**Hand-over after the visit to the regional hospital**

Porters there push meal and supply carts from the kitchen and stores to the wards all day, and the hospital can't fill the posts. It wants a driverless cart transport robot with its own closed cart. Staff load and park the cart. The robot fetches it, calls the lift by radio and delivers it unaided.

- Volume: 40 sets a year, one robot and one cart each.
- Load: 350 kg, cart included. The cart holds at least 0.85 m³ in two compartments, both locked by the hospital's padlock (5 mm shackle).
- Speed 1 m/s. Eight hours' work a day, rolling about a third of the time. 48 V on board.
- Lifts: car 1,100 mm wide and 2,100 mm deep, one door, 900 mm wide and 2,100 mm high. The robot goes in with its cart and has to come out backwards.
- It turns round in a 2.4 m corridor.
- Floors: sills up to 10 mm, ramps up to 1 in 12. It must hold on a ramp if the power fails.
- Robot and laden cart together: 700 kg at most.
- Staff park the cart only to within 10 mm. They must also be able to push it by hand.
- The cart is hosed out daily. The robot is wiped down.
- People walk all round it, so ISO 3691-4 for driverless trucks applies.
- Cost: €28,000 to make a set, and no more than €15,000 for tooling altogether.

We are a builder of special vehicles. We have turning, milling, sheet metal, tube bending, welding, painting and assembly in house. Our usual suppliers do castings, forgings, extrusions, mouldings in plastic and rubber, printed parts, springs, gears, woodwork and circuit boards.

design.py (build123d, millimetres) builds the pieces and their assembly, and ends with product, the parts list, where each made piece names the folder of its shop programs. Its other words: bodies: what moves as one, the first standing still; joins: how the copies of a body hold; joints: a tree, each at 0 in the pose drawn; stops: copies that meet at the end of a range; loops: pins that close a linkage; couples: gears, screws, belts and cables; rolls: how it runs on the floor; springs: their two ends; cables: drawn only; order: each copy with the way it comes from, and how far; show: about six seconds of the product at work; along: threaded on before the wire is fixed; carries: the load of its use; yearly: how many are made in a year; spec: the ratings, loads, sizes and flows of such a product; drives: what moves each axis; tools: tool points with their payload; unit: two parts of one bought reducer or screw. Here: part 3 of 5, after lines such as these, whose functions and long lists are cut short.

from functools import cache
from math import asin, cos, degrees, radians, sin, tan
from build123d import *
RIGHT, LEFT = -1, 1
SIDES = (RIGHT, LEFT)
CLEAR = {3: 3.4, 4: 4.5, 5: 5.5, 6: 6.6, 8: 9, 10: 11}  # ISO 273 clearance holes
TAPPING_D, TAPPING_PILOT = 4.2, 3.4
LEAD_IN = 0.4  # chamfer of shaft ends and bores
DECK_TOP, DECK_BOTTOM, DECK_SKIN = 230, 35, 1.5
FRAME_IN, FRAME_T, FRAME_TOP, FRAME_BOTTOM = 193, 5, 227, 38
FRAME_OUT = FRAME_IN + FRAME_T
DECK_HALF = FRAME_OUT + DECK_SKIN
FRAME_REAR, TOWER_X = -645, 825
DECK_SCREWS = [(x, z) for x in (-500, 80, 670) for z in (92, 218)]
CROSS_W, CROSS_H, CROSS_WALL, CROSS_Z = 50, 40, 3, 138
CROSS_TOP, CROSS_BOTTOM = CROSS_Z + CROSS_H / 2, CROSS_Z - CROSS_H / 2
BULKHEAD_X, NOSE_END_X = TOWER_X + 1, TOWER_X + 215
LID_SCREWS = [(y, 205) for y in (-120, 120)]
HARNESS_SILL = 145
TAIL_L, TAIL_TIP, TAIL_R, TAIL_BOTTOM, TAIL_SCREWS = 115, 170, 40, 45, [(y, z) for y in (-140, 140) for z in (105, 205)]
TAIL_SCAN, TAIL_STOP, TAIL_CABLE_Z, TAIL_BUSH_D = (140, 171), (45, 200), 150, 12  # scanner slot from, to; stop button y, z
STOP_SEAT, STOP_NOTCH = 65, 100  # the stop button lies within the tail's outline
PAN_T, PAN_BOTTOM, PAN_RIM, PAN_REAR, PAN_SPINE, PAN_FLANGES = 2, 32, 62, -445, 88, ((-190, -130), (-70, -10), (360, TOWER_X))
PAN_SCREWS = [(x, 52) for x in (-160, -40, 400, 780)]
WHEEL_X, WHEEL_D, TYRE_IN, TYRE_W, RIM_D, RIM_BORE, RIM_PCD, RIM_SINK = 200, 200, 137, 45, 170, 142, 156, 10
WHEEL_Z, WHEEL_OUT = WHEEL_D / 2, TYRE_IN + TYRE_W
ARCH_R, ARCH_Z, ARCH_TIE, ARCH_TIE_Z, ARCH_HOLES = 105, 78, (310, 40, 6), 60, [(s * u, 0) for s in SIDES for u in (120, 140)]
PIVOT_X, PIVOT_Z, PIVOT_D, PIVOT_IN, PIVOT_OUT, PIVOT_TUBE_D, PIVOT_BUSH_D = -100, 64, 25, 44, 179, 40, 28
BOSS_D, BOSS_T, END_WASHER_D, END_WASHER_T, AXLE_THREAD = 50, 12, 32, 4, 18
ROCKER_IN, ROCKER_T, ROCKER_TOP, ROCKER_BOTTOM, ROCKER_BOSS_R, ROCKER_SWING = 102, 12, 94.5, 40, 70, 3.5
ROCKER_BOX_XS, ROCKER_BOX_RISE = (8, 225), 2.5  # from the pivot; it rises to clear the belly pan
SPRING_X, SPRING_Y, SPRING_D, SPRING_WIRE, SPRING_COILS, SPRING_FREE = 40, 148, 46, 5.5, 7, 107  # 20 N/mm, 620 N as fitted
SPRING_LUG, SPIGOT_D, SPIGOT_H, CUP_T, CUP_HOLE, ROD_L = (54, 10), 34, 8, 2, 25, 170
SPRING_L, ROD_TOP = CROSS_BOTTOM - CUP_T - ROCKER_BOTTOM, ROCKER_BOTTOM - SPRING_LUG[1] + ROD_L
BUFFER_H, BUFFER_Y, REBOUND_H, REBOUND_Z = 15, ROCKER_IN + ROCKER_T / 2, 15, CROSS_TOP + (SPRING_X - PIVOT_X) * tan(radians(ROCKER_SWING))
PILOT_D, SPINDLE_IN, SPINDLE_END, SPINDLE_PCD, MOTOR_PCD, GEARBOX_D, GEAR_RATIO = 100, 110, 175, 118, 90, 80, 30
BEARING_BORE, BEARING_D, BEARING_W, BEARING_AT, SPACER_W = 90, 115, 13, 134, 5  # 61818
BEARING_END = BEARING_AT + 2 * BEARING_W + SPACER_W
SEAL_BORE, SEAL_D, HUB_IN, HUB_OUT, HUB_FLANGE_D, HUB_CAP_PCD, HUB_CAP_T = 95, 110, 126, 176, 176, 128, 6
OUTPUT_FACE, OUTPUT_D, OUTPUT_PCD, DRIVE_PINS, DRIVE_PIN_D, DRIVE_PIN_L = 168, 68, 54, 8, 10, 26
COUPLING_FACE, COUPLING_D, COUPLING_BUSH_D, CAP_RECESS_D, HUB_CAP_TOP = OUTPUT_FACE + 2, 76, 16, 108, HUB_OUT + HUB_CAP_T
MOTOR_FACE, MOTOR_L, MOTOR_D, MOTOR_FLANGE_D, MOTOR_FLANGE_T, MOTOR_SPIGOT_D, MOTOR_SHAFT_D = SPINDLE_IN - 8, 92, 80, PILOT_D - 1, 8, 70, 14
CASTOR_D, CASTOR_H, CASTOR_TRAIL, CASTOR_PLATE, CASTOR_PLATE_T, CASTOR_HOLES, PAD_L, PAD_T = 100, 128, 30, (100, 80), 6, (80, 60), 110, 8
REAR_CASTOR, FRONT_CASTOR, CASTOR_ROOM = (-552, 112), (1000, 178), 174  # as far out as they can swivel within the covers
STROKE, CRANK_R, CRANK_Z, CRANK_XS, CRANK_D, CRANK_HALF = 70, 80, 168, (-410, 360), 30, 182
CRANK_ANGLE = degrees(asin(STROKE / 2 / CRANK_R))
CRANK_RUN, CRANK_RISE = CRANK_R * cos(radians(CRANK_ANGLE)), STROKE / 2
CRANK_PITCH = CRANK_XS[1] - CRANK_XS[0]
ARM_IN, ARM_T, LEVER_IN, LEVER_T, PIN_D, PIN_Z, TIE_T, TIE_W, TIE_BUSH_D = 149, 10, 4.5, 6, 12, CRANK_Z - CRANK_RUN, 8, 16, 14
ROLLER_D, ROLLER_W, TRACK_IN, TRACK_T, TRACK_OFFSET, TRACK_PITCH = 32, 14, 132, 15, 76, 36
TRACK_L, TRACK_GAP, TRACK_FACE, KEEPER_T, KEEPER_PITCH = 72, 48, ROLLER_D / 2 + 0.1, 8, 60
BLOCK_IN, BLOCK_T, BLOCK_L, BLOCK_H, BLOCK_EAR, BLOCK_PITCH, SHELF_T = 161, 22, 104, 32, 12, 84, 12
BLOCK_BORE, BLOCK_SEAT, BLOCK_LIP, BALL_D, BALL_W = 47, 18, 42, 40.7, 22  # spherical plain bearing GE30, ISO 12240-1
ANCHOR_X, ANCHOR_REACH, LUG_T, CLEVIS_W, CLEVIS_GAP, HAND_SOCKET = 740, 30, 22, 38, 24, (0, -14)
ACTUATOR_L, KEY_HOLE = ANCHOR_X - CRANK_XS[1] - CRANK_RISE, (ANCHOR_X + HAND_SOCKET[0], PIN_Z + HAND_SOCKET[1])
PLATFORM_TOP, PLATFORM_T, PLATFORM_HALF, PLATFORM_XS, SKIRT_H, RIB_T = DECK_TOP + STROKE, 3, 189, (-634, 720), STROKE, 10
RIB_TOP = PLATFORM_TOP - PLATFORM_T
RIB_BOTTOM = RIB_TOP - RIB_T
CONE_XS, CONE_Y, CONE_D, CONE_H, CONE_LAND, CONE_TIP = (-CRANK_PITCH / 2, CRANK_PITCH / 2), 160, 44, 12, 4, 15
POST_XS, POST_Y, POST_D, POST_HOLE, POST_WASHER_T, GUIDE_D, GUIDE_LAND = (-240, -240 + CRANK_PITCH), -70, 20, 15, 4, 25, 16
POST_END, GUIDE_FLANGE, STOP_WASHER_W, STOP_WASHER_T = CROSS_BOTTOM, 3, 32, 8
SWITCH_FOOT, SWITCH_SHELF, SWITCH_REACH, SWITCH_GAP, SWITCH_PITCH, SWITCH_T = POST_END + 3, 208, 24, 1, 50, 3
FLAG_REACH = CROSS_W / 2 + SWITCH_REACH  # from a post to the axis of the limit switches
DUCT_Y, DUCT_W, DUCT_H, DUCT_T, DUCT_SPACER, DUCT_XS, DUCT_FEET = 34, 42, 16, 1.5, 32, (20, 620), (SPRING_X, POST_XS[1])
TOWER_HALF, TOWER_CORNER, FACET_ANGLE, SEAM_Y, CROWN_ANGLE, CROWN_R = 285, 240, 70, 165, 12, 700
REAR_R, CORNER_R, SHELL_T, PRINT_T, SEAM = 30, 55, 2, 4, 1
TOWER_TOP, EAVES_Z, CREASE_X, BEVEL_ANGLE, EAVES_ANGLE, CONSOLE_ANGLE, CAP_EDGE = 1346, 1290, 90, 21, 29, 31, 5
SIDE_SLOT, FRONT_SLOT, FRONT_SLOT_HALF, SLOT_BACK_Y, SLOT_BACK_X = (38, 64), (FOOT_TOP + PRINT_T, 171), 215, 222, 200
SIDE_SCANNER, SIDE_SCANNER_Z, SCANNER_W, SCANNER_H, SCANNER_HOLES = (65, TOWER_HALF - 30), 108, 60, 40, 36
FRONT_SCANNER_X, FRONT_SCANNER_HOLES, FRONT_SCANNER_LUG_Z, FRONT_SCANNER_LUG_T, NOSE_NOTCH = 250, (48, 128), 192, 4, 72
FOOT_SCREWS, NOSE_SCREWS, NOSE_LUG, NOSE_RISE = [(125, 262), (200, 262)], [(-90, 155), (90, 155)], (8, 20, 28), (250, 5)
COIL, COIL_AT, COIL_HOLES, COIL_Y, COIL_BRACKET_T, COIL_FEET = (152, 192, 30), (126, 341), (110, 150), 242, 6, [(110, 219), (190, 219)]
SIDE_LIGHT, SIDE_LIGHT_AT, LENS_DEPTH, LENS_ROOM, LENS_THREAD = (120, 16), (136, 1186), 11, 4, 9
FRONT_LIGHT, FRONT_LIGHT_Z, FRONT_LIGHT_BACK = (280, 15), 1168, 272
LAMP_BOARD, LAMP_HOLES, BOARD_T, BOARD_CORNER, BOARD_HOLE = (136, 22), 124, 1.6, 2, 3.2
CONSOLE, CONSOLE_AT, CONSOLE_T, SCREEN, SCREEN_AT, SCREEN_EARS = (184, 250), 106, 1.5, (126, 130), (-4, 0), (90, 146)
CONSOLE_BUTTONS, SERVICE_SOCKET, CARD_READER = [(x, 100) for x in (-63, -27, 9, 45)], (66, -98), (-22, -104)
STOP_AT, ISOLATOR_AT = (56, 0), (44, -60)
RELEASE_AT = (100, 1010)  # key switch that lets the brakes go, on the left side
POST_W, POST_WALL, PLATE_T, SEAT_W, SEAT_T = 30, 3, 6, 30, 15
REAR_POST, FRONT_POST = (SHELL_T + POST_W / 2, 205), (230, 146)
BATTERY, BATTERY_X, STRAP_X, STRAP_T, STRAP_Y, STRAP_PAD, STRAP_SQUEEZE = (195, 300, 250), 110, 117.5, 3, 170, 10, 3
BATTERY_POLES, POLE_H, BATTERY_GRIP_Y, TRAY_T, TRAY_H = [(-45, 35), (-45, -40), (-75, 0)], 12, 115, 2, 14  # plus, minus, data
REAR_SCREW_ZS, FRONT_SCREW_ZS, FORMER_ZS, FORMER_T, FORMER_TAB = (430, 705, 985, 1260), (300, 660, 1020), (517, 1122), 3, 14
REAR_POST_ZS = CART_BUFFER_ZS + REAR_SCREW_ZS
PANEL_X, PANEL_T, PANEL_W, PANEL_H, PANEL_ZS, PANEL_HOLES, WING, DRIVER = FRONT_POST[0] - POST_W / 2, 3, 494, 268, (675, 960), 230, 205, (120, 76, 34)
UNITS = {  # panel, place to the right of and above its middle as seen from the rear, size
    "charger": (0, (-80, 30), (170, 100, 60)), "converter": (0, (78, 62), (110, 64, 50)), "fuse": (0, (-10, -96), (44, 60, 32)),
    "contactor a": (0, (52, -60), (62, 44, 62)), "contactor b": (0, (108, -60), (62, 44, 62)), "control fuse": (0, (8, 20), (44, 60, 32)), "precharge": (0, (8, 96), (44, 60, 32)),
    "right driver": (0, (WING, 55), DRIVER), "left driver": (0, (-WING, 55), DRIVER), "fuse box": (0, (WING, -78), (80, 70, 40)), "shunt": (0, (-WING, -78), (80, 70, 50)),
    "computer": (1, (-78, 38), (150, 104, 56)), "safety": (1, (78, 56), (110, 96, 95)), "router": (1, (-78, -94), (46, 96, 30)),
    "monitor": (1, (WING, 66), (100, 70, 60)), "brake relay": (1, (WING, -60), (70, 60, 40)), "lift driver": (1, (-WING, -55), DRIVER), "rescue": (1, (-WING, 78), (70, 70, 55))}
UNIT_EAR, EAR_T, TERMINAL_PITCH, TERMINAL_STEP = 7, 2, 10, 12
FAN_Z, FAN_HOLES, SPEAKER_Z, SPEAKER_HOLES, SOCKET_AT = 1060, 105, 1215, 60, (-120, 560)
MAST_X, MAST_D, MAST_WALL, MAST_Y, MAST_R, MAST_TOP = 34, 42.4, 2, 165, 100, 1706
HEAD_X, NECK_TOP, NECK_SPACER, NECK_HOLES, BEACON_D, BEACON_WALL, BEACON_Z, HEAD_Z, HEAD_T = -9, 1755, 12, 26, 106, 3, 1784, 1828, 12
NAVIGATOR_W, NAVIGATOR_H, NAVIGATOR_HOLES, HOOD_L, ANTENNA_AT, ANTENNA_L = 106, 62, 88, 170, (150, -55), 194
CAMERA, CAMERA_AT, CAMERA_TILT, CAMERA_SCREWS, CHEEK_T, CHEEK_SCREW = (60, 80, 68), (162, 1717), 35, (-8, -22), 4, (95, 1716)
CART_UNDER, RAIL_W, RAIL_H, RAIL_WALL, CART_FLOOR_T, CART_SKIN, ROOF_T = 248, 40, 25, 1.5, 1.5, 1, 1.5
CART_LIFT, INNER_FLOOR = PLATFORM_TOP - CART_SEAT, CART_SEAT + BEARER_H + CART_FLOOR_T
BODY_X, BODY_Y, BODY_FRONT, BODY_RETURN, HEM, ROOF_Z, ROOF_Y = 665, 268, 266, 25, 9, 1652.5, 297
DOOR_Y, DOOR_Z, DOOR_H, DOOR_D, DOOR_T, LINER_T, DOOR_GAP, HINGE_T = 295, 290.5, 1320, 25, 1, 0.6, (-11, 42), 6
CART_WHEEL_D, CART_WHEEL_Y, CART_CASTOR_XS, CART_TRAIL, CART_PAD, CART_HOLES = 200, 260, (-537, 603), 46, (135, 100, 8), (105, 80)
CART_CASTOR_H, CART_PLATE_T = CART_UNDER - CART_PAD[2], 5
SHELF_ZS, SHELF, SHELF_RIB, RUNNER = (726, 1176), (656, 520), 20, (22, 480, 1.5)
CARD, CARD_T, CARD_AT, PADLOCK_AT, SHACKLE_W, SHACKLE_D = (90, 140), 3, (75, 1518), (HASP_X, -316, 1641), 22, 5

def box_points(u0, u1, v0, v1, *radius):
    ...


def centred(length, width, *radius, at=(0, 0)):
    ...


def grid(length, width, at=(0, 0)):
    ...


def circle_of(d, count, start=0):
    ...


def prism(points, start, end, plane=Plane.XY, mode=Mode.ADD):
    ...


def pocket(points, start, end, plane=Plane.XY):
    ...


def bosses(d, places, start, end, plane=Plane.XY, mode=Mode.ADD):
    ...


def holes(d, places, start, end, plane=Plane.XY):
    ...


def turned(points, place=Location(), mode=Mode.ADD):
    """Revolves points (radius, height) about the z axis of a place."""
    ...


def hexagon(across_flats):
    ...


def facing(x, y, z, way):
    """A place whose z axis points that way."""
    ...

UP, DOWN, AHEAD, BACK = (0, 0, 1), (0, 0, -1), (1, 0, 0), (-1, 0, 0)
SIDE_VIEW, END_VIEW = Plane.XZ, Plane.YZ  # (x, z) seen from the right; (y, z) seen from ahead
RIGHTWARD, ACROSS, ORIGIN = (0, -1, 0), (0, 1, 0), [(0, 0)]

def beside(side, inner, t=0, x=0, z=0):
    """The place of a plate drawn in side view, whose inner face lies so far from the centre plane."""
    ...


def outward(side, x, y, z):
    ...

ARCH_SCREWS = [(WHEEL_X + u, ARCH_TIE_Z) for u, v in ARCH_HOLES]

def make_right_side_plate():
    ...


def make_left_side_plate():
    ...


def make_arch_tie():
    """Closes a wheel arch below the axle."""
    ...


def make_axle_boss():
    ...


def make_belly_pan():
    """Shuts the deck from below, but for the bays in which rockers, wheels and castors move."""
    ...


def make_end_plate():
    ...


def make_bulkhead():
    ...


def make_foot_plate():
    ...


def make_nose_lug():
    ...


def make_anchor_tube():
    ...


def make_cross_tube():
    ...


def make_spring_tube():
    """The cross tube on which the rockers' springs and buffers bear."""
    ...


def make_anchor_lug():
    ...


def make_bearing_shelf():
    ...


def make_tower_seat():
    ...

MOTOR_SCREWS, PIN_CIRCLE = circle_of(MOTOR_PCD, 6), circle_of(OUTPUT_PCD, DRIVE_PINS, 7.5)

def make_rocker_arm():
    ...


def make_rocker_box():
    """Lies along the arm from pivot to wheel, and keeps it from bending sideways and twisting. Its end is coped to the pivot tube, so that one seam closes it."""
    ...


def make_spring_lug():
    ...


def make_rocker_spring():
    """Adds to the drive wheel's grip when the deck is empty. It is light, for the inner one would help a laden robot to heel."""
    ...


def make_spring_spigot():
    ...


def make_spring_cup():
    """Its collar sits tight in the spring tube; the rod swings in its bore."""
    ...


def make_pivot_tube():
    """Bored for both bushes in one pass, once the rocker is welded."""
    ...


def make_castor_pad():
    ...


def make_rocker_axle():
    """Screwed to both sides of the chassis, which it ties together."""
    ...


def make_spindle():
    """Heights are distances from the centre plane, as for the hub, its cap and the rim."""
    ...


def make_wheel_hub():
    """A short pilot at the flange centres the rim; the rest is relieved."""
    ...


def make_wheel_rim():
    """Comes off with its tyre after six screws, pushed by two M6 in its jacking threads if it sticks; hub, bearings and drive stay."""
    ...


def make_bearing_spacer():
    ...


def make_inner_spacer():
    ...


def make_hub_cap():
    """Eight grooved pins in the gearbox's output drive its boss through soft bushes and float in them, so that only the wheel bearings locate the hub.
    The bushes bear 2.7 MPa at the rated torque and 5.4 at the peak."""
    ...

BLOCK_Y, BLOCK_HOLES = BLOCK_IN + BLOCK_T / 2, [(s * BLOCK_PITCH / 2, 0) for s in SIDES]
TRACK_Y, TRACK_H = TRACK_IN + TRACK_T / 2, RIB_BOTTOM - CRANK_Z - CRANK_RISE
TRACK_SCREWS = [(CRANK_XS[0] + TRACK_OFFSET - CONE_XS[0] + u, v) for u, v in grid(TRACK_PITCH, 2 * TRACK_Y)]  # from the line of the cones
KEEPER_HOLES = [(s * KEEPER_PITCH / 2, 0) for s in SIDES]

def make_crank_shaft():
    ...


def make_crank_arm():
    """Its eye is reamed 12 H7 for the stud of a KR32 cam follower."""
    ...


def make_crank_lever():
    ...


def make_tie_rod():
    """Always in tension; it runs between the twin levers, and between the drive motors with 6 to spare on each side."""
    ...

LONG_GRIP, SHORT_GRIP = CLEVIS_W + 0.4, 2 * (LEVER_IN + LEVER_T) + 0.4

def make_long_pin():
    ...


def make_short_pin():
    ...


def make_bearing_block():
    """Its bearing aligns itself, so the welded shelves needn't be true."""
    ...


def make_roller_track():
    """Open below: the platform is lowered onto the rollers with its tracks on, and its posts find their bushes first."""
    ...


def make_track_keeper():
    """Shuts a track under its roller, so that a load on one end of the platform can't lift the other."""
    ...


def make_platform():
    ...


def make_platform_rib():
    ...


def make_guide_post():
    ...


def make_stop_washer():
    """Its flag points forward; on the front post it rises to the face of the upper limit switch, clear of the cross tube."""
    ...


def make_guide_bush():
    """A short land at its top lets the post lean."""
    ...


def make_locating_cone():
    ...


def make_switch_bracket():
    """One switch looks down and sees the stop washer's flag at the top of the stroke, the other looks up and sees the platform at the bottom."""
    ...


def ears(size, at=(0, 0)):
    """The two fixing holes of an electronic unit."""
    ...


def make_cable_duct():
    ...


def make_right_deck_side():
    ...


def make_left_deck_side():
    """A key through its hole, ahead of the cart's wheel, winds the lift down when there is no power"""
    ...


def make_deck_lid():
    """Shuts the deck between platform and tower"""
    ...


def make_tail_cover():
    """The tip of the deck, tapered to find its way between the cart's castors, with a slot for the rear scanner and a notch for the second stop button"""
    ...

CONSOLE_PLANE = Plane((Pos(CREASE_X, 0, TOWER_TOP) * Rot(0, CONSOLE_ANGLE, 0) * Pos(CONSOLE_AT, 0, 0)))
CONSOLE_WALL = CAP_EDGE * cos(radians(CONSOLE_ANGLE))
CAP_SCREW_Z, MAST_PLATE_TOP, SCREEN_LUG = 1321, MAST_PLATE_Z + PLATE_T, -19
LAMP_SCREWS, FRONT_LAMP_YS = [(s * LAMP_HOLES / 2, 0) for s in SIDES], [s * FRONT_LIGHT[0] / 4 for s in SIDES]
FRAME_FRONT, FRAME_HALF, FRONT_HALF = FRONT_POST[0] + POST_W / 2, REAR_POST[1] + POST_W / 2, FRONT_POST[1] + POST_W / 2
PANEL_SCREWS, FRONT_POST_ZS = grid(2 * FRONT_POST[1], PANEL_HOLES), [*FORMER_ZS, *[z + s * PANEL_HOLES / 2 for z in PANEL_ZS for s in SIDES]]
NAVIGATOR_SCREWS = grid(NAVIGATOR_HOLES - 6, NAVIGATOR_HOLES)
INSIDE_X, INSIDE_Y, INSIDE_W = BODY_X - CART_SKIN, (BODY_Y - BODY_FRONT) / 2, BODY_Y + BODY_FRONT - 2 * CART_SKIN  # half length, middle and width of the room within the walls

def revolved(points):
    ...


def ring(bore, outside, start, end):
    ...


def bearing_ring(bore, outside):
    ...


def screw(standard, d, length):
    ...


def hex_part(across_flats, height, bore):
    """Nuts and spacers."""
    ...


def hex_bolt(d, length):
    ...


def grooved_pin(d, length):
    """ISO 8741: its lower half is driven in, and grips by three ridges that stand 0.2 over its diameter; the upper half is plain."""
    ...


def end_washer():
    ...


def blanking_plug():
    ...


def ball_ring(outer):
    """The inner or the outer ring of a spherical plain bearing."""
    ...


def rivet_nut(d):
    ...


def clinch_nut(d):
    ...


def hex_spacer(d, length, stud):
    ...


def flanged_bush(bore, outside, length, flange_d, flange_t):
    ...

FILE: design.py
@cache
def open_clip(bore, outside, t, gap):
    with BuildPart() as clip:
        turned(box_points(bore / 2, outside / 2, 0, t))
        pocket(box_points(-gap / 2, gap / 2, 0, outside), 0, t)
    return clip.part


@cache
def shaft_collar():
    with BuildPart() as collar:
        turned(box_points(PIVOT_D / 2, 20, 0, 16))
        holes(8, [(0, 8)], -20, 0, SIDE_VIEW)
    return collar.part


@cache
def rubber_buffer():
    return revolved([(0, 18), (3, 18), (3, 0), (12.5, 0), (12.5, -3), (9, -BUFFER_H), (0, -BUFFER_H)])


@cache
def rebound_buffer():
    return revolved([(5, REBOUND_H), (5, REBOUND_H - 8), (8, REBOUND_H - 8), (8, 0), (18, 0), (20, REBOUND_H - 3), (20, REBOUND_H)])


@cache
def edge_trim():
    with BuildPart() as trim:
        prism(box_points(-4.5, 4.5, -8, 2, 1.5), -58, 58, SIDE_VIEW)
        pocket(box_points(-2.4, 2.4, -8, 0), -58, 58, SIDE_VIEW)
    return trim.part


@cache
def tyre():
    r, bore = WHEEL_D / 2, RIM_D / 2
    return revolved([(bore + 1, TYRE_IN), (r, TYRE_IN, 4), (r, WHEEL_OUT, 4), (bore, WHEEL_OUT), (bore, TYRE_IN + 1)])


SHAFT_END, STATOR_END, BRAKE_END, MOTOR_END = MOTOR_FACE + 23, MOTOR_FACE - 66, MOTOR_FACE - 82, MOTOR_FACE - MOTOR_L
GEARBOX_BEARINGS = (74, OUTPUT_FACE - 24, OUTPUT_FACE - 10), (42, MOTOR_FACE + 12, MOTOR_FACE + 20)


@cache
def gearbox_housing():
    r, bore, recess, floor, step = GEARBOX_D / 2 - 0.03, OUTPUT_D / 2 + 0.05, MOTOR_SPIGOT_D / 2, MOTOR_FACE + 3.5, SHAFT_END + 3
    with BuildPart() as housing:
        turned([(recess + LEAD_IN, MOTOR_FACE), (MOTOR_FLANGE_D / 2, MOTOR_FACE), (MOTOR_FLANGE_D / 2, SPINDLE_IN), (r, SPINDLE_IN), (r, OUTPUT_FACE - 5), (bore, OUTPUT_FACE - 5), (bore, step),
                (13, step), (13, floor), (recess, floor), (recess, MOTOR_FACE + LEAD_IN)])
        for d, start, end in GEARBOX_BEARINGS:
            holes(d + 0.1, ORIGIN, start - 0.05, end + 0.05)
        holes(CLEAR[5], MOTOR_SCREWS, MOTOR_FACE, SPINDLE_IN)
    return housing.part


@cache
def gearbox_carrier():
    with BuildPart() as carrier:
        turned([(0, SHAFT_END + 21), (9, SHAFT_END + 21), (9, SHAFT_END + 3.5), (OUTPUT_D / 2, SHAFT_END + 3.5), (OUTPUT_D / 2, OUTPUT_FACE), (0, OUTPUT_FACE)])
        d, start, end = GEARBOX_BEARINGS[0]
        bosses(d, ORIGIN, start, end)
        holes(DRIVE_PIN_D, PIN_CIRCLE, HUB_CAP_TOP - DRIVE_PIN_L, OUTPUT_FACE)
    return carrier.part


@cache
def gearbox_sun():
    bore, mouth, floor = MOTOR_SHAFT_D / 2, MOTOR_FACE + 4, SHAFT_END + 1
    with BuildPart() as sun:
        turned([(bore, mouth), (12.5, mouth), (12.5, floor + 2), (8, floor + 2), (8, SHAFT_END + 20), (0, SHAFT_END + 20), (0, floor), (bore, floor)])
        d, start, end = GEARBOX_BEARINGS[1]
        turned(box_points(bore, d / 2, start, end))
        pocket(box_points(0, 9.3, -2.5, 2.5), mouth, floor)  # DIN 6885 keyway 5
    return sun.part


@cache
def motor_stator():
    r, flange, bore, spigot = MOTOR_D / 2, MOTOR_FACE - MOTOR_FLANGE_T, MOTOR_SHAFT_D / 2 + 0.03, MOTOR_SPIGOT_D / 2 - 0.015
    with BuildPart() as stator:
        turned([(bore, STATOR_END), (r - 2, STATOR_END), (r, STATOR_END + 2), (r, flange), (MOTOR_FLANGE_D / 2, flange), (MOTOR_FLANGE_D / 2, MOTOR_FACE), (spigot, MOTOR_FACE), (spigot, MOTOR_FACE + 3),
                (bore, MOTOR_FACE + 3), (bore, flange), (26, flange), (26, STATOR_END + 8), (bore, STATOR_END + 8)])
        holes(CLEAR[5], MOTOR_SCREWS, flange, MOTOR_FACE)
    return stator.part


@cache
def motor_rotor():
    r, low, high = MOTOR_SHAFT_D / 2 - 0.005, STATOR_END + 8.3, MOTOR_FACE - MOTOR_FLANGE_T - 0.3
    with BuildPart() as rotor:
        turned([(0, MOTOR_END + 3), (r, MOTOR_END + 3), (r, low), (25.5, low), (25.5, high), (r, high), (r, SHAFT_END - 0.5), (r - 0.5, SHAFT_END), (0, SHAFT_END)])
        prism(box_points(0, 9, -2.5, 2.5), MOTOR_FACE + 5, SHAFT_END - 2)  # DIN 6885 key 5 x 5
    return rotor.part


@cache
def motor_encoder():
    bore = MOTOR_SHAFT_D / 2 + 0.5
    return revolved([(0, MOTOR_END), (20, MOTOR_END), (22, MOTOR_END + 2), (22, BRAKE_END), (bore, BRAKE_END), (bore, MOTOR_END + 2), (0, MOTOR_END + 2)])


@cache
def castor_plate():
    under_side = CASTOR_H - CASTOR_PLATE_T
    with BuildPart() as plate:
        prism(centred(*CASTOR_PLATE, 8), under_side, CASTOR_H)
        bosses(70, ORIGIN, CASTOR_H - 14, under_side)
        bosses(20, ORIGIN, CASTOR_H - 28, CASTOR_H - 14)
        holes(CLEAR[8], grid(*CASTOR_HOLES), under_side, CASTOR_H)
    return plate.part


@cache
def castor_fork():
    with BuildPart() as fork:
        bosses(68, ORIGIN, CASTOR_H - 24, CASTOR_H - 14)
        prism([(-CASTOR_TRAIL - 16, CASTOR_D / 2 - 16, 14), (-CASTOR_TRAIL + 16, CASTOR_D / 2 - 16, 14), (28, CASTOR_H - 24), (-30, CASTOR_H - 24)], -11.5, 11.5, SIDE_VIEW)
        holes(20.1, ORIGIN, CASTOR_H - 28.5, CASTOR_H - 14)
        holes(12.1, [(-CASTOR_TRAIL, CASTOR_D / 2)], -12, 12, SIDE_VIEW)
    return fork.part


@cache
def castor_wheels():
    """Crowned treads scrub little as they swivel."""
    r, crown, slope = CASTOR_D / 2, 25, radians(17)
    apex = r + crown / cos(slope) - crown
    edge = apex - 10 * tan(slope)
    half = [(6, 12), (edge, 12, 2), (apex, 22, crown), (edge, 32, 2), (r - 12, 32), (r - 15, 28), (14, 28), (14, 32), (0, 32)]
    return revolved([*half, *[(p[0], -p[1], *p[2:]) for p in half[::-1]]])


@cache
def follower_stud():
    return revolved([(0, -25), (5.5, -25), (6, -24), (6, 0), (11, 0), (11, 1), (8, 1), (8, ROLLER_W + 0.6), (11, ROLLER_W + 0.6), (11, ROLLER_W + 1.6), (0, ROLLER_W + 1.6)])


def clevis(x0, x1, slot0, slot1):
    prism(centred(CLEVIS_W, 28, 4), x0, x1, END_VIEW)
    pocket(box_points(slot0, slot1, -CLEVIS_GAP / 2, CLEVIS_GAP / 2), -20, 20)


@cache
def actuator_case():
    with BuildPart() as case:
        clevis(-26, 14, -20, 14)
        prism(box_points(-32, 108, -48, 28, 24), -100, -26, END_VIEW)
        prism(box_points(44, 108, -34, 6, 8), -26, 20, END_VIEW)  # right-angle hand drive on the motor's shaft
        bosses(40, ORIGIN, -265, -100, END_VIEW)
        bosses(62, [(72, -14)], -215, -100, END_VIEW)
        holes(28.1, ORIGIN, -265, -104, END_VIEW)
        pocket([(HAND_SOCKET[0] + u, HAND_SOCKET[1] + v) for u, v in hexagon(6)], -108, -98, SIDE_VIEW)  # takes a hexagon key
        holes(PIN_D, ORIGIN, -20, 20, SIDE_VIEW)
    return case.part


@cache
def actuator_rod():
    with BuildPart() as rod:
        clevis(-14, 38, -14, 29)
        bosses(28, ORIGIN, 38, ACTUATOR_L - 108, END_VIEW)
        holes(PIN_D, ORIGIN, -20, 20, SIDE_VIEW)
    return rod.part


@cache
def proximity_switch():
    """M12 x 1, its face at z = 0."""
    with BuildPart() as switch:
        bosses(12, ORIGIN, -22, 0)
        prism(hexagon(13), -28, -22)
    return switch.part


def terminals(size):
    count = size[0] // TERMINAL_PITCH
    return [(TERMINAL_PITCH * (k - (count - 1) / 2), size[1] / 2 - 5) for k in range(count)]


@cache
def electronic_unit(size, fins=0):
    """A case on a base plate with two ears, a row of terminals along one edge, and cooling fins if it runs warm."""
    length, width, height = size
    with BuildPart() as unit:
        prism(centred(length + 4 * UNIT_EAR, min(width, 40), 4), 0, EAR_T)
        prism(centred(length, width, 3), 0, height)
        pocket(box_points(-length / 2, length / 2, width / 2 - 10, width / 2), height - TERMINAL_STEP, height)
        holes(3, terminals(size), height - TERMINAL_STEP - 2, height)
        for k in range(fins):
            pocket(centred(length, 4, at=(0, 8 + 8 * k - width / 2)), height - 8, height)
        holes(CLEAR[4], ears(size), 0, EAR_T)
    return unit.part


@cache
def battery():
    with BuildPart() as pack:
        prism(centred(*BATTERY[:2], 8), 0, BATTERY[2])
        fillet(pack.edges().group_by(Axis.Z)[0], 3)
        bosses(20, BATTERY_POLES, BATTERY[2], BATTERY[2] + POLE_H)
        for s in SIDES:  # sunk handles
            pocket(centred(120, 56, 10, at=(0, s * BATTERY_GRIP_Y)), BATTERY[2] - 45, BATTERY[2])
            bosses(16, [(s * BATTERY_GRIP_Y, BATTERY[2] - 9)], -60, 60, END_VIEW)
    return pack.part


@cache
def battery_pad():
    with BuildPart() as pad:
        prism(centred(24, 170), -STRAP_PAD, 0)
    return pad.part


@cache
def charging_coil():
    with BuildPart() as coil:
        prism(centred(*COIL[:2], 14), 0, COIL[2])
        holes(5, grid(*COIL_HOLES), 0, 12)
    return coil.part


@cache
def scanner_body():
    """Its base at z = 0, its front toward +y."""
    with BuildPart() as body:
        prism(centred(SCANNER_W, SCANNER_W, 4), 0, SCANNER_H)
        pocket(box_points(-16, 22, SCANNER_W / 2 - 2, SCANNER_W / 2), 16, SCANNER_H)
        holes(4, [(s * SCANNER_HOLES / 2, 0) for s in SIDES], 0, 10)
        holes(4, [(s * SCANNER_HOLES / 2, SCANNER_H / 2) for s in SIDES], SCANNER_W / 2 - 10, SCANNER_W / 2, SIDE_VIEW)
    return body.part

@cache
def scanner_hood():
    with BuildPart() as hood:
        turned([(0, SCANNER_H), (18, SCANNER_H), (13, SCANNER_H + 38, 3), (0, SCANNER_H + 38)], Pos(0, 9, 0))
        prism(box_points(-16, 22, SCANNER_W / 2 - 2, SCANNER_W / 2), 16, SCANNER_H)
        prism(box_points(-12, 12, 15, SCANNER_W / 2), SCANNER_H, SCANNER_H + 2)
    return hood.part


@cache
def front_scanner():
    base = FRONT_SLOT[1] + PRINT_T + 0.5
    with BuildPart() as scanner:
        prism(box_points(-45, 42, -53, 53, 8), base, base + 38)
        turned([(0, FRONT_SLOT[0] + 3), (25, FRONT_SLOT[0] + 3), (33, base), (0, base)])
        lugs = FRONT_SCANNER_LUG_Z, FRONT_SCANNER_LUG_Z + FRONT_SCANNER_LUG_T
        prism(centred(*(size + 18 for size in FRONT_SCANNER_HOLES), 6), *lugs)
        holes(CLEAR[5], grid(*FRONT_SCANNER_HOLES), *lugs)
    return scanner.part


@cache
def navigator_body():
    with BuildPart() as body:
        prism(centred(NAVIGATOR_W - 6, NAVIGATOR_W, 7), 0, NAVIGATOR_H - 9)
        turned([(0, NAVIGATOR_H - 9), (48, NAVIGATOR_H - 9), (41, NAVIGATOR_H), (0, NAVIGATOR_H)])
        bosses(9, [(-42, -45)], NAVIGATOR_H - 9, NAVIGATOR_H - 1)  # status lamp
        holes(5, NAVIGATOR_SCREWS, 0, 10)
    return body.part


@cache
def navigator_turret():
    return revolved([(0, NAVIGATOR_H), (36, NAVIGATOR_H), (33, NAVIGATOR_H + 47), (0, NAVIGATOR_H + 47)])


@cache
def navigator_lid():
    return revolved([(0, NAVIGATOR_H + 47), (41, NAVIGATOR_H + 47), (40, NAVIGATOR_H + 54, 4), (0, NAVIGATOR_H + 55)])


@cache
def camera_body():
    with BuildPart() as body:
        prism(centred(*CAMERA[1:], 5), -CAMERA[0] / 2, 10, END_VIEW)
        for s in SIDES:
            holes(4, [(u, 0) for u in CAMERA_SCREWS], s * CAMERA[1] / 2, s * (CAMERA[1] / 2 - 8), SIDE_VIEW)
    return body.part


@cache
def camera_front():
    with BuildPart() as front:
        prism(centred(*CAMERA[1:], 5), 10, CAMERA[0] / 2, END_VIEW)
        pocket(centred(CAMERA[1] - 10, CAMERA[2] - 10, 4), CAMERA[0] / 2 - 1, CAMERA[0] / 2, END_VIEW)
        holes(22, ORIGIN, CAMERA[0] / 2 - 3, CAMERA[0] / 2, END_VIEW)
    return front.part


@cache
def antenna():
    return revolved([(0, 12), (5, 12), (5, 0), (6.5, 0), (6.5, -45), (5.5, -50), (3.8, -ANTENNA_L, 2), (0, -ANTENNA_L)])


@cache
def panel_device(head_d, head_h, depth=40):
    return revolved([(0, -depth), (10, -depth), (10, -16), (11, -16), (11, 0), (head_d / 2, 0), (head_d / 2, head_h, 2), (head_d / 2 - 4, head_h), (head_d / 2 - 4, head_h - 1), (0, head_h - 1)])


@cache
def stop_body():
    return revolved([(0, -42), (10, -42), (10, -16), (11, -16), (11, 0), (28, 0), (28, 1), (14, 1), (14, 20), (0, 20)])


@cache
def stop_knob():
    return revolved([(0, 20), (13, 20), (15, 26), (15, 48, 5), (0, 48)])


@cache
def touch_panel():
    with BuildPart() as panel:
        prism(centred(*SCREEN, 3), -30, 2.5)
        pocket(centred(SCREEN[0] - 16, SCREEN[1] - 14, 1), 2, 2.5)
        for u in (-SCREEN_EARS[0] / 2, SCREEN_EARS[0] / 2):
            prism(centred(14, SCREEN_EARS[1] + 12, 4, at=(u, 0)), SCREEN_LUG - 3, SCREEN_LUG)
        holes(CLEAR[4], grid(*SCREEN_EARS), SCREEN_LUG - 3, SCREEN_LUG)
    return panel.part


@cache
def card_reader():
    with BuildPart() as reader:
        prism(centred(128, 28, 5), 0, 6)
        fillet(reader.edges().group_by(Axis.Z)[-1], 2)
    return reader.part


@cache
def fan():
    with BuildPart() as part:
        prism(centred(120, 120, 6), 0, 25)
        holes(114, ORIGIN, 0, 25)
        bosses(44, ORIGIN, 0, 22)
        for turn in (0, 90):
            prism(centred(116, 5), 0, 3, Plane(Rot(0, 0, turn)))
        for k in range(7):
            prism(box_points(18, 54, -11, 11), -0.6, 0.6, Plane(Rot(0, 0, 360 * k / 7) * Pos(0, 0, 13) * Rot(35, 0, 0)))
        holes(CLEAR[4], grid(FAN_HOLES, FAN_HOLES), 0, 25)
    return part.part


@cache
def speaker():
    with BuildPart() as part:
        prism(centred(72, 72, 5), 0, 8)
        turned([(0, 8), (31, 8), (20, 22), (20, 32), (0, 32)])
        turned([(0, 0), (28, 0), (8, 10), (0, 10)], mode=Mode.SUBTRACT)
        holes(CLEAR[4], grid(SPEAKER_HOLES, SPEAKER_HOLES), 0, 8)
    return part.part


@cache
def cart_wheel():
    r = CART_WHEEL_D / 2
    half = [(6.05, 21.5), (20, 21.5), (22, 16), (31, 16), (34, 6), (68, 6), (74, 17), (80, 17), (81, 19), (r, 18, 9)]
    return revolved([*half, *[(p[0], -p[1], *p[2:]) for p in half[::-1]]])


def cart_castor_plate():
    prism(centred(*CART_PAD[:2], 8), CART_CASTOR_H - CART_PLATE_T, CART_CASTOR_H)
    holes(CLEAR[8], grid(*CART_HOLES), CART_CASTOR_H - CART_PLATE_T, CART_CASTOR_H)


@cache
def cart_swivel_plate():
    under_side = CART_CASTOR_H - CART_PLATE_T
    with BuildPart() as plate:
        cart_castor_plate()
        bosses(86, ORIGIN, under_side - 8, under_side)
        bosses(20, ORIGIN, under_side - 20, under_side - 8)
    return plate.part


@cache
def cart_fork(trail):
    """A fixed castor's fork with its plate, or with a trail the part of a swivel castor that turns."""
    plate, axle = CART_CASTOR_H - CART_PLATE_T, CART_WHEEL_D / 2
    top = plate - (20 if trail else 0)
    leg = [(-trail - 15, axle - 16, 13), (-trail + 15, axle - 16, 13), (-trail + 34, 165, 60), (52, top - 8), (52, top), (-trail - 30, top), (-trail - 24, 150, 80)] if trail else \
        [(-12, axle - 16, 13), (12, axle - 16, 13), (64, top - 25), (64, top), (-64, top), (-64, top - 25)]
    with BuildPart() as fork:
        for s in SIDES:
            prism(leg, *sorted((22 * s, 25 * s)), SIDE_VIEW)
            prism([(u - trail, v + axle) for u, v in hexagon(19)], *sorted((25 * s, 31 * s)), SIDE_VIEW)
            for low, high in [(6 - trail, 6 - trail)] if trail else [(-16, -32), (16, 32)]:  # pressed ribs
                prism([(low - 2, axle + 25), (low + 2, axle + 25), (high + 3, top - 14), (high - 3, top - 14)], *sorted((25 * s, 27 * s)), SIDE_VIEW)
            if trail:  # rivet of the pedal
                bosses(7, [(-trail - 20, top - 16)], 25 * s, 26.5 * s, SIDE_VIEW)
        bosses(12, [(-trail, axle)], -33, 33, SIDE_VIEW)
        if trail:
            bosses(84, ORIGIN, top, plate - 8)
            prism(box_points(-trail - 30, 52, -25, 25), top - 4, top)
            prism([(-140, top - 14, 3), (-trail - 28, top - 6), (-trail - 28, top), (-140, top, 3)], -25, 25, SIDE_VIEW)  # pedal of brake and direction lock
            prism([(-trail - 62, top - 12), (-trail - 56, axle + 84), (-trail - 40, axle + 93), (-trail - 40, top - 6)], -16, 16, SIDE_VIEW)  # brake shoe
            holes(20.1, ORIGIN, top - 0.5, plate)
        else:
            cart_castor_plate()
    return fork.part


@cache
def padlock_shackle():
    half = SHACKLE_W / 2
    with BuildPart() as shackle:
        with BuildLine(SIDE_VIEW) as path:
            Line((-half, -38), (-half, -half))
            ThreePointArc((-half, -half), (0, 0), (half, -half))
            Line((half, -half), (half, -38))
        with BuildSketch(Plane((-half, 0, -38))):
            Circle(SHACKLE_D / 2)
        sweep(path=path.wire())
    return shackle.part


@cache
def padlock_body():
    with BuildPart() as body:
        prism(centred(38, 14, 5), -61, -26)
        holes(SHACKLE_D - 0.02, [(s * SHACKLE_W / 2, 0) for s in SIDES], -38, -26)
    return body.part


# ---------------------------------------------------------------- places

TOWER, CART = Pos(TOWER_X, 0, 0), Pos(0, 0, CART_LIFT)
MAST = TOWER * Pos(MAST_X, 0, 0)
HEAD = MAST * Pos(HEAD_X, 0, 0)
SIDEWAYS, ENDWAYS, OVER = SIDE_VIEW.location, END_VIEW.location, Rot(180, 0, 0)
WHEELS = [outward(s, WHEEL_X, 0, WHEEL_Z) for s in SIDES]
CASTORS = [(x, s * y) for x, y in (REAR_CASTOR, FRONT_CASTOR) for s in SIDES]
CRANK_ENDS = [(x, s) for x in CRANK_XS for s in SIDES]
ROLLERS = [facing(x + CRANK_RUN, s * ARM_IN, CRANK_Z + CRANK_RISE, (0, -s, 0)) for x, s in CRANK_ENDS]
CRANK_BEARINGS = [outward(s, x, BLOCK_IN + BLOCK_SEAT / 2, CRANK_Z) for x, s in CRANK_ENDS]
REAR_PIN_X, FRONT_PIN_X = (x + CRANK_RISE for x in CRANK_XS)
LONG_PINS = [outward(RIGHT, x, CLEVIS_W / 2, PIN_Z) for x in (FRONT_PIN_X, ANCHOR_X)]
SHORT_PIN, TIE_ROD = outward(RIGHT, REAR_PIN_X, LEVER_IN + LEVER_T, PIN_Z), Pos(REAR_PIN_X, TIE_T / 2, PIN_Z) * SIDEWAYS
CONES = [(x, s * CONE_Y) for x in CONE_XS for s in SIDES]
POSTS, SPRINGS, BUFFERS = [(x, POST_Y) for x in POST_XS], [(SPRING_X, s * SPRING_Y) for s in SIDES], [(SPRING_X, s * BUFFER_Y) for s in SIDES]
DUCT_SCREWS = [(x, s * DUCT_Y) for s in SIDES for x in DUCT_FEET]
SWITCH_BRACKET = Pos(POST_XS[1] + CROSS_W / 2, POST_Y, 0) * ENDWAYS
KEEPERS = [Pos(x + TRACK_OFFSET, s * TRACK_Y, CRANK_Z + CRANK_RISE - TRACK_FACE) for x, s in CRANK_ENDS]
LIMIT_SWITCHES = [Pos(POST_XS[1] + FLAG_REACH, POST_Y, POST_END + SWITCH_GAP) * OVER, Pos(POST_XS[1] + FLAG_REACH, POST_Y, DECK_TOP - PLATFORM_T - SWITCH_GAP)]
LOW_SCANNERS = [TOWER * Pos(SIDE_SCANNER[0], -SIDE_SCANNER[1], SIDE_SCANNER_Z) * OVER, TOWER * Pos(*SIDE_SCANNER, SIDE_SCANNER_Z) * Rot(0, 180, 0),
                Pos(FRAME_REAR - SCANNER_W / 2, 0, TAIL_SCAN[0] - SCANNER_H) * Rot(0, 0, 90)]
PANELS = [TOWER * Plane((PANEL_X - PANEL_T, 0, z), (0, -1, 0), BACK).location for z in PANEL_ZS]
UNIT_AT = {name: PANELS[panel] * Pos(u, v) * Rot(0, 0, 90) for name, (panel, (u, v), size) in UNITS.items()}
DESK = TOWER * CONSOLE_PLANE.location
SIDE_LIGHTS = [TOWER * outward(s, SIDE_LIGHT_AT[0], TOWER_HALF - SHELL_T, SIDE_LIGHT_AT[1]) * Rot(0, 0, s * EAVES_ANGLE) for s in SIDES]
LAMP_BOARDS = [p * Pos(0, 0, -LENS_DEPTH - BOARD_T) for p in SIDE_LIGHTS] + [TOWER * Pos(FRONT_LIGHT_BACK - BOARD_T, y, FRONT_LIGHT_Z) * ENDWAYS for y in FRONT_LAMP_YS]
STOPS = [TOWER * Pos(*STOP_AT, TOWER_TOP), facing(FRAME_REAR - STOP_SEAT, *TAIL_STOP, BACK)]
ISOLATOR, CHARGE_SOCKET = TOWER * Pos(*ISOLATOR_AT, TOWER_TOP), TOWER * facing(-SHELL_T, *SOCKET_AT, BACK)
RELEASE = TOWER * outward(LEFT, RELEASE_AT[0], TOWER_HALF, RELEASE_AT[1])
DESK_DEVICES = [DESK * Pos(*p) for p in CONSOLE_BUTTONS + [SERVICE_SOCKET]]
RING_NUTS = [p * Pos(0, 0, -wall) * OVER for p, wall in [(STOPS[0], CAP_EDGE), (ISOLATOR, CAP_EDGE), *[(p, CONSOLE_WALL) for p in DESK_DEVICES], (STOPS[1], PRINT_T), (CHARGE_SOCKET, SHELL_T), (RELEASE, SHELL_T)]]
CART_CASTORS = [(x, s * CART_WHEEL_Y) for x in CART_CASTOR_XS for s in SIDES]
CART_AXLES = [(x - CART_TRAIL * (x < 0), y, CART_LIFT + CART_WHEEL_D / 2) for x, y in CART_CASTORS]
DOOR_FACE, LATCH = CART * Pos(0, -DOOR_Y, 0) * SIDEWAYS, CART * Pos(0, -ROOF_Y, 0) * SIDEWAYS
SHELVES = [CART * Pos(s * BODY_X / 2, INSIDE_Y, z) for s in SIDES for z in SHELF_ZS]
RUNNERS = [CART * Pos(s * x, INSIDE_Y, z - CART_SKIN - SHELF_RIB) * Rot(0, 0, 90 - 90 * s * way) for s in SIDES for z in SHELF_ZS for x, way in ((CART_SKIN / 2, 1), (INSIDE_X, -1))]
LINERS = [CART * facing((s * BODY_X + edge) / 2, DOOR_D - DOOR_Y, DOOR_Z + DOOR_H / 2, ACROSS) for s, edge in zip(SIDES, DOOR_GAP)]
CARD_PLACE = CART * Pos(BODY_X, *CARD_AT) * ENDWAYS


def over(place, points, z=0):
    """Places at these points, for screws whose heads lie toward +z of the place."""
    return [place * Pos(u, v, z) for u, v in points]


def under(place, points, z=0):
    return [p * OVER for p in over(place, points, z)]


def at_sides(points, y, place=Location()):
    return [place * outward(s, x, y, z) for s in SIDES for x, z in points]


RIVET_NUTS = [  # the tube and the place of each
    *[("Spring tube-1" if x == SPRING_X else "Cross tube-2", Pos(x, y, CROSS_TOP)) for x, y in DUCT_SCREWS],
    *[("Cross tube-2", p) for p in over(SWITCH_BRACKET, [(s * SWITCH_PITCH / 2, CROSS_Z) for s in SIDES])],
    *[(f"{name}-{c}", TOWER * facing(x - POST_W / 2, s * y, z, BACK)) for name, (x, y), zs in (("Rear post", REAR_POST, REAR_POST_ZS), ("Front post", FRONT_POST, FRONT_POST_ZS))
      for c, s in enumerate(SIDES, 1) for z in zs],
    *[(f"Front post-{c}", TOWER * outward(s, FRONT_POST[0], FRONT_HALF, z)) for c, s in enumerate(SIDES, 1) for z in FRONT_SCREW_ZS]]


def cap_screw(d, length):
    return screw("ISO4762", d, length)


def button_screw(d, length):
    return screw("ISO7380", d, length)


def flat_screw(d, length):
    return screw("ISO10642", d, length)


def tapping_screw(length):
    return screw("TAPPING", TAPPING_D, length)


if __name__ == "__main__":
    HERE = Location()
    assembly = Compound(children=[
        beside(RIGHT, FRAME_IN, FRAME_T) * make_right_side_plate(),  # Right side plate-1
        beside(LEFT, FRAME_IN, FRAME_T) * make_left_side_plate(),  # Left side plate-1
        *[outward(s, PIVOT_X, FRAME_IN - BOSS_T, PIVOT_Z) * make_axle_boss() for s in SIDES],  # Axle boss
        *[beside(s, FRAME_IN - ARCH_TIE[2], ARCH_TIE[2], WHEEL_X, ARCH_TIE_Z) * make_arch_tie() for s in SIDES],  # Arch tie
        *[p * flat_screw(6, 12) for p in at_sides(ARCH_SCREWS, FRAME_OUT)],  # Arch screw
        HERE * make_belly_pan(),  # Belly pan-1
        *[p * OVER * clinch_nut(4) for p in at_sides(PAN_SCREWS, FRAME_IN - PAN_T)],  # Pan nut
        *[p * flat_screw(4, 12) for p in at_sides(PAN_SCREWS, FRAME_OUT)],  # Pan screw
        Pos(FRAME_REAR, 0, 0) * ENDWAYS * make_end_plate(),  # End plate-1
        Pos(BULKHEAD_X, 0, 0) * ENDWAYS * make_bulkhead(),  # Bulkhead-1
        Pos(BULKHEAD_X + FRAME_T / 2, 0, HARNESS_SILL) * edge_trim(),  # Edge trim-1
        TOWER * Pos(0, 0, CASTOR_H) * make_foot_plate(),  # Foot plate-1
        *[TOWER * Pos(SLOT_BACK_X - PRINT_T - NOSE_LUG[0] / 2, y, 0) * make_nose_lug() for y, z in NOSE_SCREWS],  # Nose lug
        *[Pos(x, 0, CROSS_Z) * make_cross_tube() for x in POST_XS],  # Cross tube
        Pos(SPRING_X, 0, CROSS_Z) * make_spring_tube(),  # Spring tube-1
        Pos(ANCHOR_X + ANCHOR_REACH + CROSS_W / 2, 0, PIN_Z) * make_anchor_tube(),  # Anchor tube-1
        Pos(ANCHOR_X, LUG_T / 2, PIN_Z) * SIDEWAYS * make_anchor_lug(),  # Anchor lug-1
        *[Pos(x, s * BLOCK_Y, CRANK_Z - BLOCK_H) * Rot(0, 0, 90 - 90 * s) * make_bearing_shelf() for x, s in CRANK_ENDS],  # Bearing shelf
        *[TOWER * Pos(0, s * (FRAME_IN - SEAT_W / 2), FRAME_TOP) * make_tower_seat() for s in SIDES],  # Tower seat
        *[p * make_guide_bush() for p in over(HERE, POSTS, CROSS_TOP)],  # Guide bush
        *[p * rivet_nut(5) for tube, p in RIVET_NUTS],  # Tube nut
        *[p * rivet_nut(6) for p in under(HERE, BUFFERS, CROSS_BOTTOM)],  # Buffer nut
        *[p * rubber_buffer() for p in over(HERE, BUFFERS, CROSS_BOTTOM)],  # Rocker buffer
        Pos(PIVOT_X, 0, PIVOT_Z) * SIDEWAYS * make_rocker_axle(),  # Rocker axle-1
        *[p * end_washer() for p in at_sides([(PIVOT_X, PIVOT_Z)], FRAME_IN)],  # Axle washer
        *[p * flat_screw(6, 16) for p in at_sides([(PIVOT_X, PIVOT_Z)], FRAME_IN + END_WASHER_T)],  # Axle screw
        *[beside(s, PIVOT_IN - 18, 16, PIVOT_X, PIVOT_Z) * Rot(0, 0, 180) * shaft_collar() for s in SIDES],  # Axle collar
        *[Pos(PIVOT_X, s * (PIVOT_IN - 10), PIVOT_Z - PIVOT_D / 2 - 8) * OVER * ring(0, 8, -8, 0) for s in SIDES],  # Collar set screw
        # rockers and drive wheels
        *[beside(s, ROCKER_IN, ROCKER_T) * make_rocker_arm() for s in SIDES],  # Rocker arm
        *[outward(s, PIVOT_X, PIVOT_IN, PIVOT_Z) * make_pivot_tube() for s in SIDES],  # Pivot tube
        *[Pos(PIVOT_X, s * (ROCKER_IN - CROSS_W / 2), PIVOT_Z) * SIDEWAYS * Rot(0, 0, ROCKER_BOX_RISE) * make_rocker_box() for s in SIDES],  # Rocker box
        *[Pos(SPRING_X, s * SPRING_Y, ROCKER_BOTTOM) * Rot(0, 0, 90 - 90 * s) * make_spring_lug() for s in SIDES],  # Spring lug
        *[p * make_spring_spigot() for p in over(HERE, SPRINGS, ROCKER_BOTTOM)],  # Spring spigot
        *[p * make_rocker_spring() for p in over(HERE, SPRINGS, ROCKER_BOTTOM)],  # Rocker spring
        *[p * make_spring_cup() for p in over(HERE, SPRINGS, CROSS_BOTTOM)],  # Spring cup
        *[p * ring(0, 10, -ROD_L, 0) for p in over(HERE, SPRINGS, ROD_TOP)],  # Spring rod
        *[p * rebound_buffer() for p in over(HERE, SPRINGS, REBOUND_Z)],  # Rebound buffer
        *[p * hex_part(16, 8.4, 10) for z in (ROCKER_BOTTOM + SPIGOT_H, REBOUND_Z + REBOUND_H) for p in over(HERE, SPRINGS, z)],  # Rod nut
        *[p * make_castor_pad() for p in over(HERE, CASTORS[:2], CASTOR_H)],  # Castor pad
        *[facing(PIVOT_X, s * y, PIVOT_Z, (0, s * way, 0)) * flanged_bush(PIVOT_D, PIVOT_BUSH_D, 20, 35, 1.5) for s in SIDES for y, way in ((PIVOT_OUT, 1), (PIVOT_IN, -1))],  # Pivot bush
        *[w * make_spindle() for w in WHEELS],  # Spindle
        *[p * cap_screw(8, 20) for w in WHEELS for p in under(w, circle_of(SPINDLE_PCD, 6), ROCKER_IN)],  # Spindle screw
        *[w * make_wheel_hub() for w in WHEELS],  # Wheel hub
        *[w * make_wheel_rim() for w in WHEELS],  # Wheel rim
        *[p * cap_screw(5, 45) for w in WHEELS for p in over(w, circle_of(RIM_PCD, 6), WHEEL_OUT - RIM_SINK)],  # Rim screw
        *[w * tyre() for w in WHEELS],  # Tyre
        *[w * ring(SEAL_BORE, SEAL_D, HUB_IN + 0.5, HUB_IN + 6.5) for w in WHEELS],  # Hub seal
        *[w * Pos(0, 0, z) * bearing_ring(BEARING_BORE, 99) for w in WHEELS for z in (BEARING_AT, BEARING_END - BEARING_W)],  # Wheel bearing inner ring
        *[w * Pos(0, 0, z) * bearing_ring(99.06, BEARING_D) for w in WHEELS for z in (BEARING_AT, BEARING_END - BEARING_W)],  # Wheel bearing outer ring
        *[w * Pos(0, 0, BEARING_AT + BEARING_W) * make_bearing_spacer() for w in WHEELS],  # Bearing spacer
        *[w * Pos(0, 0, BEARING_AT + BEARING_W) * make_inner_spacer() for w in WHEELS],  # Inner spacer
        *[w * Pos(0, 0, BEARING_END + 0.1) * open_clip(86.5, 98, 3, 10) for w in WHEELS],  # Spindle circlip
        *[w * make_hub_cap() for w in WHEELS],  # Hub cap
        *[p * flat_screw(5, 16) for w in WHEELS for p in over(w, circle_of(HUB_CAP_PCD, 6), HUB_CAP_TOP)],  # Hub cap screw
        *[p * grooved_pin(DRIVE_PIN_D, DRIVE_PIN_L) for w in WHEELS for p in over(w, PIN_CIRCLE, HUB_CAP_TOP - DRIVE_PIN_L)],  # Drive pin
        *[p * flanged_bush(DRIVE_PIN_D, COUPLING_BUSH_D, HUB_CAP_TOP - COUPLING_FACE, 19, 1) for w in WHEELS for p in under(w, PIN_CIRCLE, COUPLING_FACE)],  # Coupling bush
        *[p * blanking_plug() for p in [w * Pos(0, 0, HUB_CAP_TOP) for w in WHEELS] + [outward(LEFT, KEY_HOLE[0], DECK_HALF, KEY_HOLE[1])]],  # Blanking plug
        *[w * gearbox_housing() for w in WHEELS],  # Gearbox housing
        *[w * gearbox_carrier() for w in WHEELS],  # Gearbox output
        *[w * gearbox_sun() for w in WHEELS],  # Gearbox input
        *[w * motor_stator() for w in WHEELS],  # Drive motor stator
        *[w * motor_rotor() for w in WHEELS],  # Drive motor rotor
        *[w * ring(MOTOR_SHAFT_D + 1, 62, BRAKE_END, STATOR_END) for w in WHEELS],  # Drive brake
        *[w * motor_encoder() for w in WHEELS],  # Drive encoder
        *[p * cap_screw(5, 25) for w in WHEELS for p in under(w, MOTOR_SCREWS, MOTOR_FACE - MOTOR_FLANGE_T)],  # Motor screw
        *[p * castor_plate() for p in over(HERE, CASTORS)],  # Castor plate
        *[p * castor_fork() for p in over(HERE, CASTORS)],  # Castor fork
        *[Pos(x - CASTOR_TRAIL, y, CASTOR_D / 2) * SIDEWAYS * castor_wheels() for x, y in CASTORS],  # Castor wheel
        *[p * hex_bolt(8, 14) for c in CASTORS for p in under(HERE, grid(*CASTOR_HOLES, c), CASTOR_H - CASTOR_PLATE_T)],  # Castor screw
        # lift
        *[Pos(x, 0, CRANK_Z) * SIDEWAYS * make_crank_shaft() for x in CRANK_XS],  # Crank shaft
        *[beside(s, ARM_IN, ARM_T, x, CRANK_Z) * Rot(0, 0, CRANK_ANGLE) * make_crank_arm() for x, s in CRANK_ENDS],  # Crank arm
        *[beside(s, LEVER_IN, LEVER_T, x, CRANK_Z) * Rot(0, 0, CRANK_ANGLE - 90) * make_crank_lever() for x, s in CRANK_ENDS],  # Crank lever
        *[Pos(x, s * (BLOCK_IN + BLOCK_T), CRANK_Z) * Rot(0, 0, 90 - 90 * s) * SIDEWAYS * make_bearing_block() for x, s in CRANK_ENDS],  # Bearing block
        *[p * ball_ring(False) for p in CRANK_BEARINGS],  # Crank bearing inner ring
        *[p * ball_ring(True) for p in CRANK_BEARINGS],  # Crank bearing outer ring
        *[p * cap_screw(8, 25) for x, s in CRANK_ENDS for p in over(Pos(x, s * BLOCK_Y), BLOCK_HOLES, CRANK_Z - BLOCK_H + BLOCK_EAR)],  # Block screw
        *[p * follower_stud() for p in ROLLERS],  # Cam follower stud
        *[p * ring(16.06, ROLLER_D, 1.1, ROLLER_W + 0.5) for p in ROLLERS],  # Cam follower roller
        *[p * Pos(0, 0, -ARM_T) * OVER * ring(13, 24, 0, 2.5) for p in ROLLERS],  # Cam follower washer
        *[p * Pos(0, 0, -ARM_T - 2.5) * OVER * hex_part(18, 10.8, 12) for p in ROLLERS],  # Cam follower nut
        *[beside(s, TRACK_IN, TRACK_T, x + TRACK_OFFSET, CRANK_Z + CRANK_RISE) * make_roller_track() for x, s in CRANK_ENDS],  # Roller track
        *[p * make_track_keeper() for p in KEEPERS],  # Track keeper

        *[p * cap_screw(6, 20) for keeper in KEEPERS for p in under(keeper, KEEPER_HOLES, -KEEPER_T)],  # Keeper screw
        TIE_ROD * make_tie_rod(),  # Tie rod-1
        *[TIE_ROD * Pos(u, 0) * ring(PIN_D, TIE_BUSH_D, 0, TIE_T) for u in (0, CRANK_PITCH)],  # Tie rod bush
        *[p * make_long_pin() for p in LONG_PINS],  # Long pin
        SHORT_PIN * make_short_pin(),  # Short pin-1
        *[p * Pos(0, 0, -grip - 1.12) * open_clip(9, 18.5, 1.1, 7.6) for p, grip in zip([*LONG_PINS, SHORT_PIN], (LONG_GRIP, LONG_GRIP, SHORT_GRIP))],  # Pin clip
        Pos(ANCHOR_X, 0, PIN_Z) * actuator_case(),  # Lift actuator case-1
        Pos(FRONT_PIN_X, 0, PIN_Z) * actuator_rod(),  # Lift actuator rod-1
        Pos(0, 0, PLATFORM_TOP) * make_platform(),  # Platform-1
        *[Pos(x, 0, RIB_TOP) * make_platform_rib() for x in CONE_XS],  # Platform rib
        *[p * flat_screw(8, 25) for x in CONE_XS for p in over(Pos(x, 0), TRACK_SCREWS, RIB_TOP)],  # Track screw
        *[p * make_guide_post() for p in over(HERE, POSTS, POST_END)],  # Guide post
        *[p * ring(10.5, 28, 0, POST_WASHER_T) for p in over(HERE, POSTS, PLATFORM_TOP)],  # Post washer
        *[p * button_screw(10, 35) for p in over(HERE, POSTS, PLATFORM_TOP + POST_WASHER_T)],  # Post screw
        *[p * make_stop_washer() for p in under(HERE, POSTS, POST_END)],  # Stop washer
        *[p * flat_screw(10, 25) for p in under(HERE, POSTS, POST_END - STOP_WASHER_T)],  # Stop washer screw
        *[p * make_locating_cone() for p in over(HERE, CONES, PLATFORM_TOP)],  # Locating cone
        *[p * flat_screw(6, 25) for p in over(HERE, CONES, PLATFORM_TOP + CONE_H)],  # Cone screw
        *[Pos(x, 0, PLATFORM_TOP - 1) * proximity_switch() for x in CONE_XS],  # Cart sensor
        SWITCH_BRACKET * make_switch_bracket(),  # Switch bracket-1
        *[p * button_screw(5, 16) for p in over(SWITCH_BRACKET, [(s * SWITCH_PITCH / 2, CROSS_Z) for s in SIDES], SWITCH_T)],  # Switch bracket screw
        *[p * proximity_switch() for p in LIMIT_SWITCHES],  # Lift limit switch
        *[p * hex_part(17, 4, 12) for p in under(HERE, [(x, 0) for x in CONE_XS], RIB_BOTTOM) + [SWITCH_BRACKET * facing(0, z, SWITCH_REACH, ACROSS) for z in (SWITCH_FOOT + SWITCH_T, SWITCH_SHELF)]],  # Sensor lock nut
        # deck
        *[p * hex_spacer(5, DUCT_SPACER, 10) for p in over(HERE, DUCT_SCREWS, CROSS_TOP)],  # Duct spacer
        *[Pos(0, s * DUCT_Y, CROSS_TOP + DUCT_SPACER) * make_cable_duct() for s in SIDES],  # Cable duct
        *[p * button_screw(5, 10) for p in over(HERE, DUCT_SCREWS, CROSS_TOP + DUCT_SPACER + DUCT_T)],  # Duct screw
        HERE * make_right_deck_side(),  # Right deck side-1
        HERE * make_left_deck_side(),  # Left deck side-1
        *[p * button_screw(5, 8) for p in at_sides(DECK_SCREWS, DECK_HALF)],  # Deck side screw
        HERE * make_deck_lid(),  # Deck lid-1
        *[p * button_screw(5, 8) for p in under(ENDWAYS, LID_SCREWS, BULKHEAD_X - DECK_SKIN)],  # Deck lid screw
        Pos(FRAME_REAR, 0, 0) * make_tail_cover(),  # Tail cover-1
        *[p * tapping_screw(16) for p in over(ENDWAYS, TAIL_SCREWS, FRAME_REAR + FRAME_T)],  # Tail screw
        # foot of the tower
        *[p * scanner_body() for p in LOW_SCANNERS],  # Safety scanner
        *[p * scanner_hood() for p in LOW_SCANNERS],  # Safety scanner window
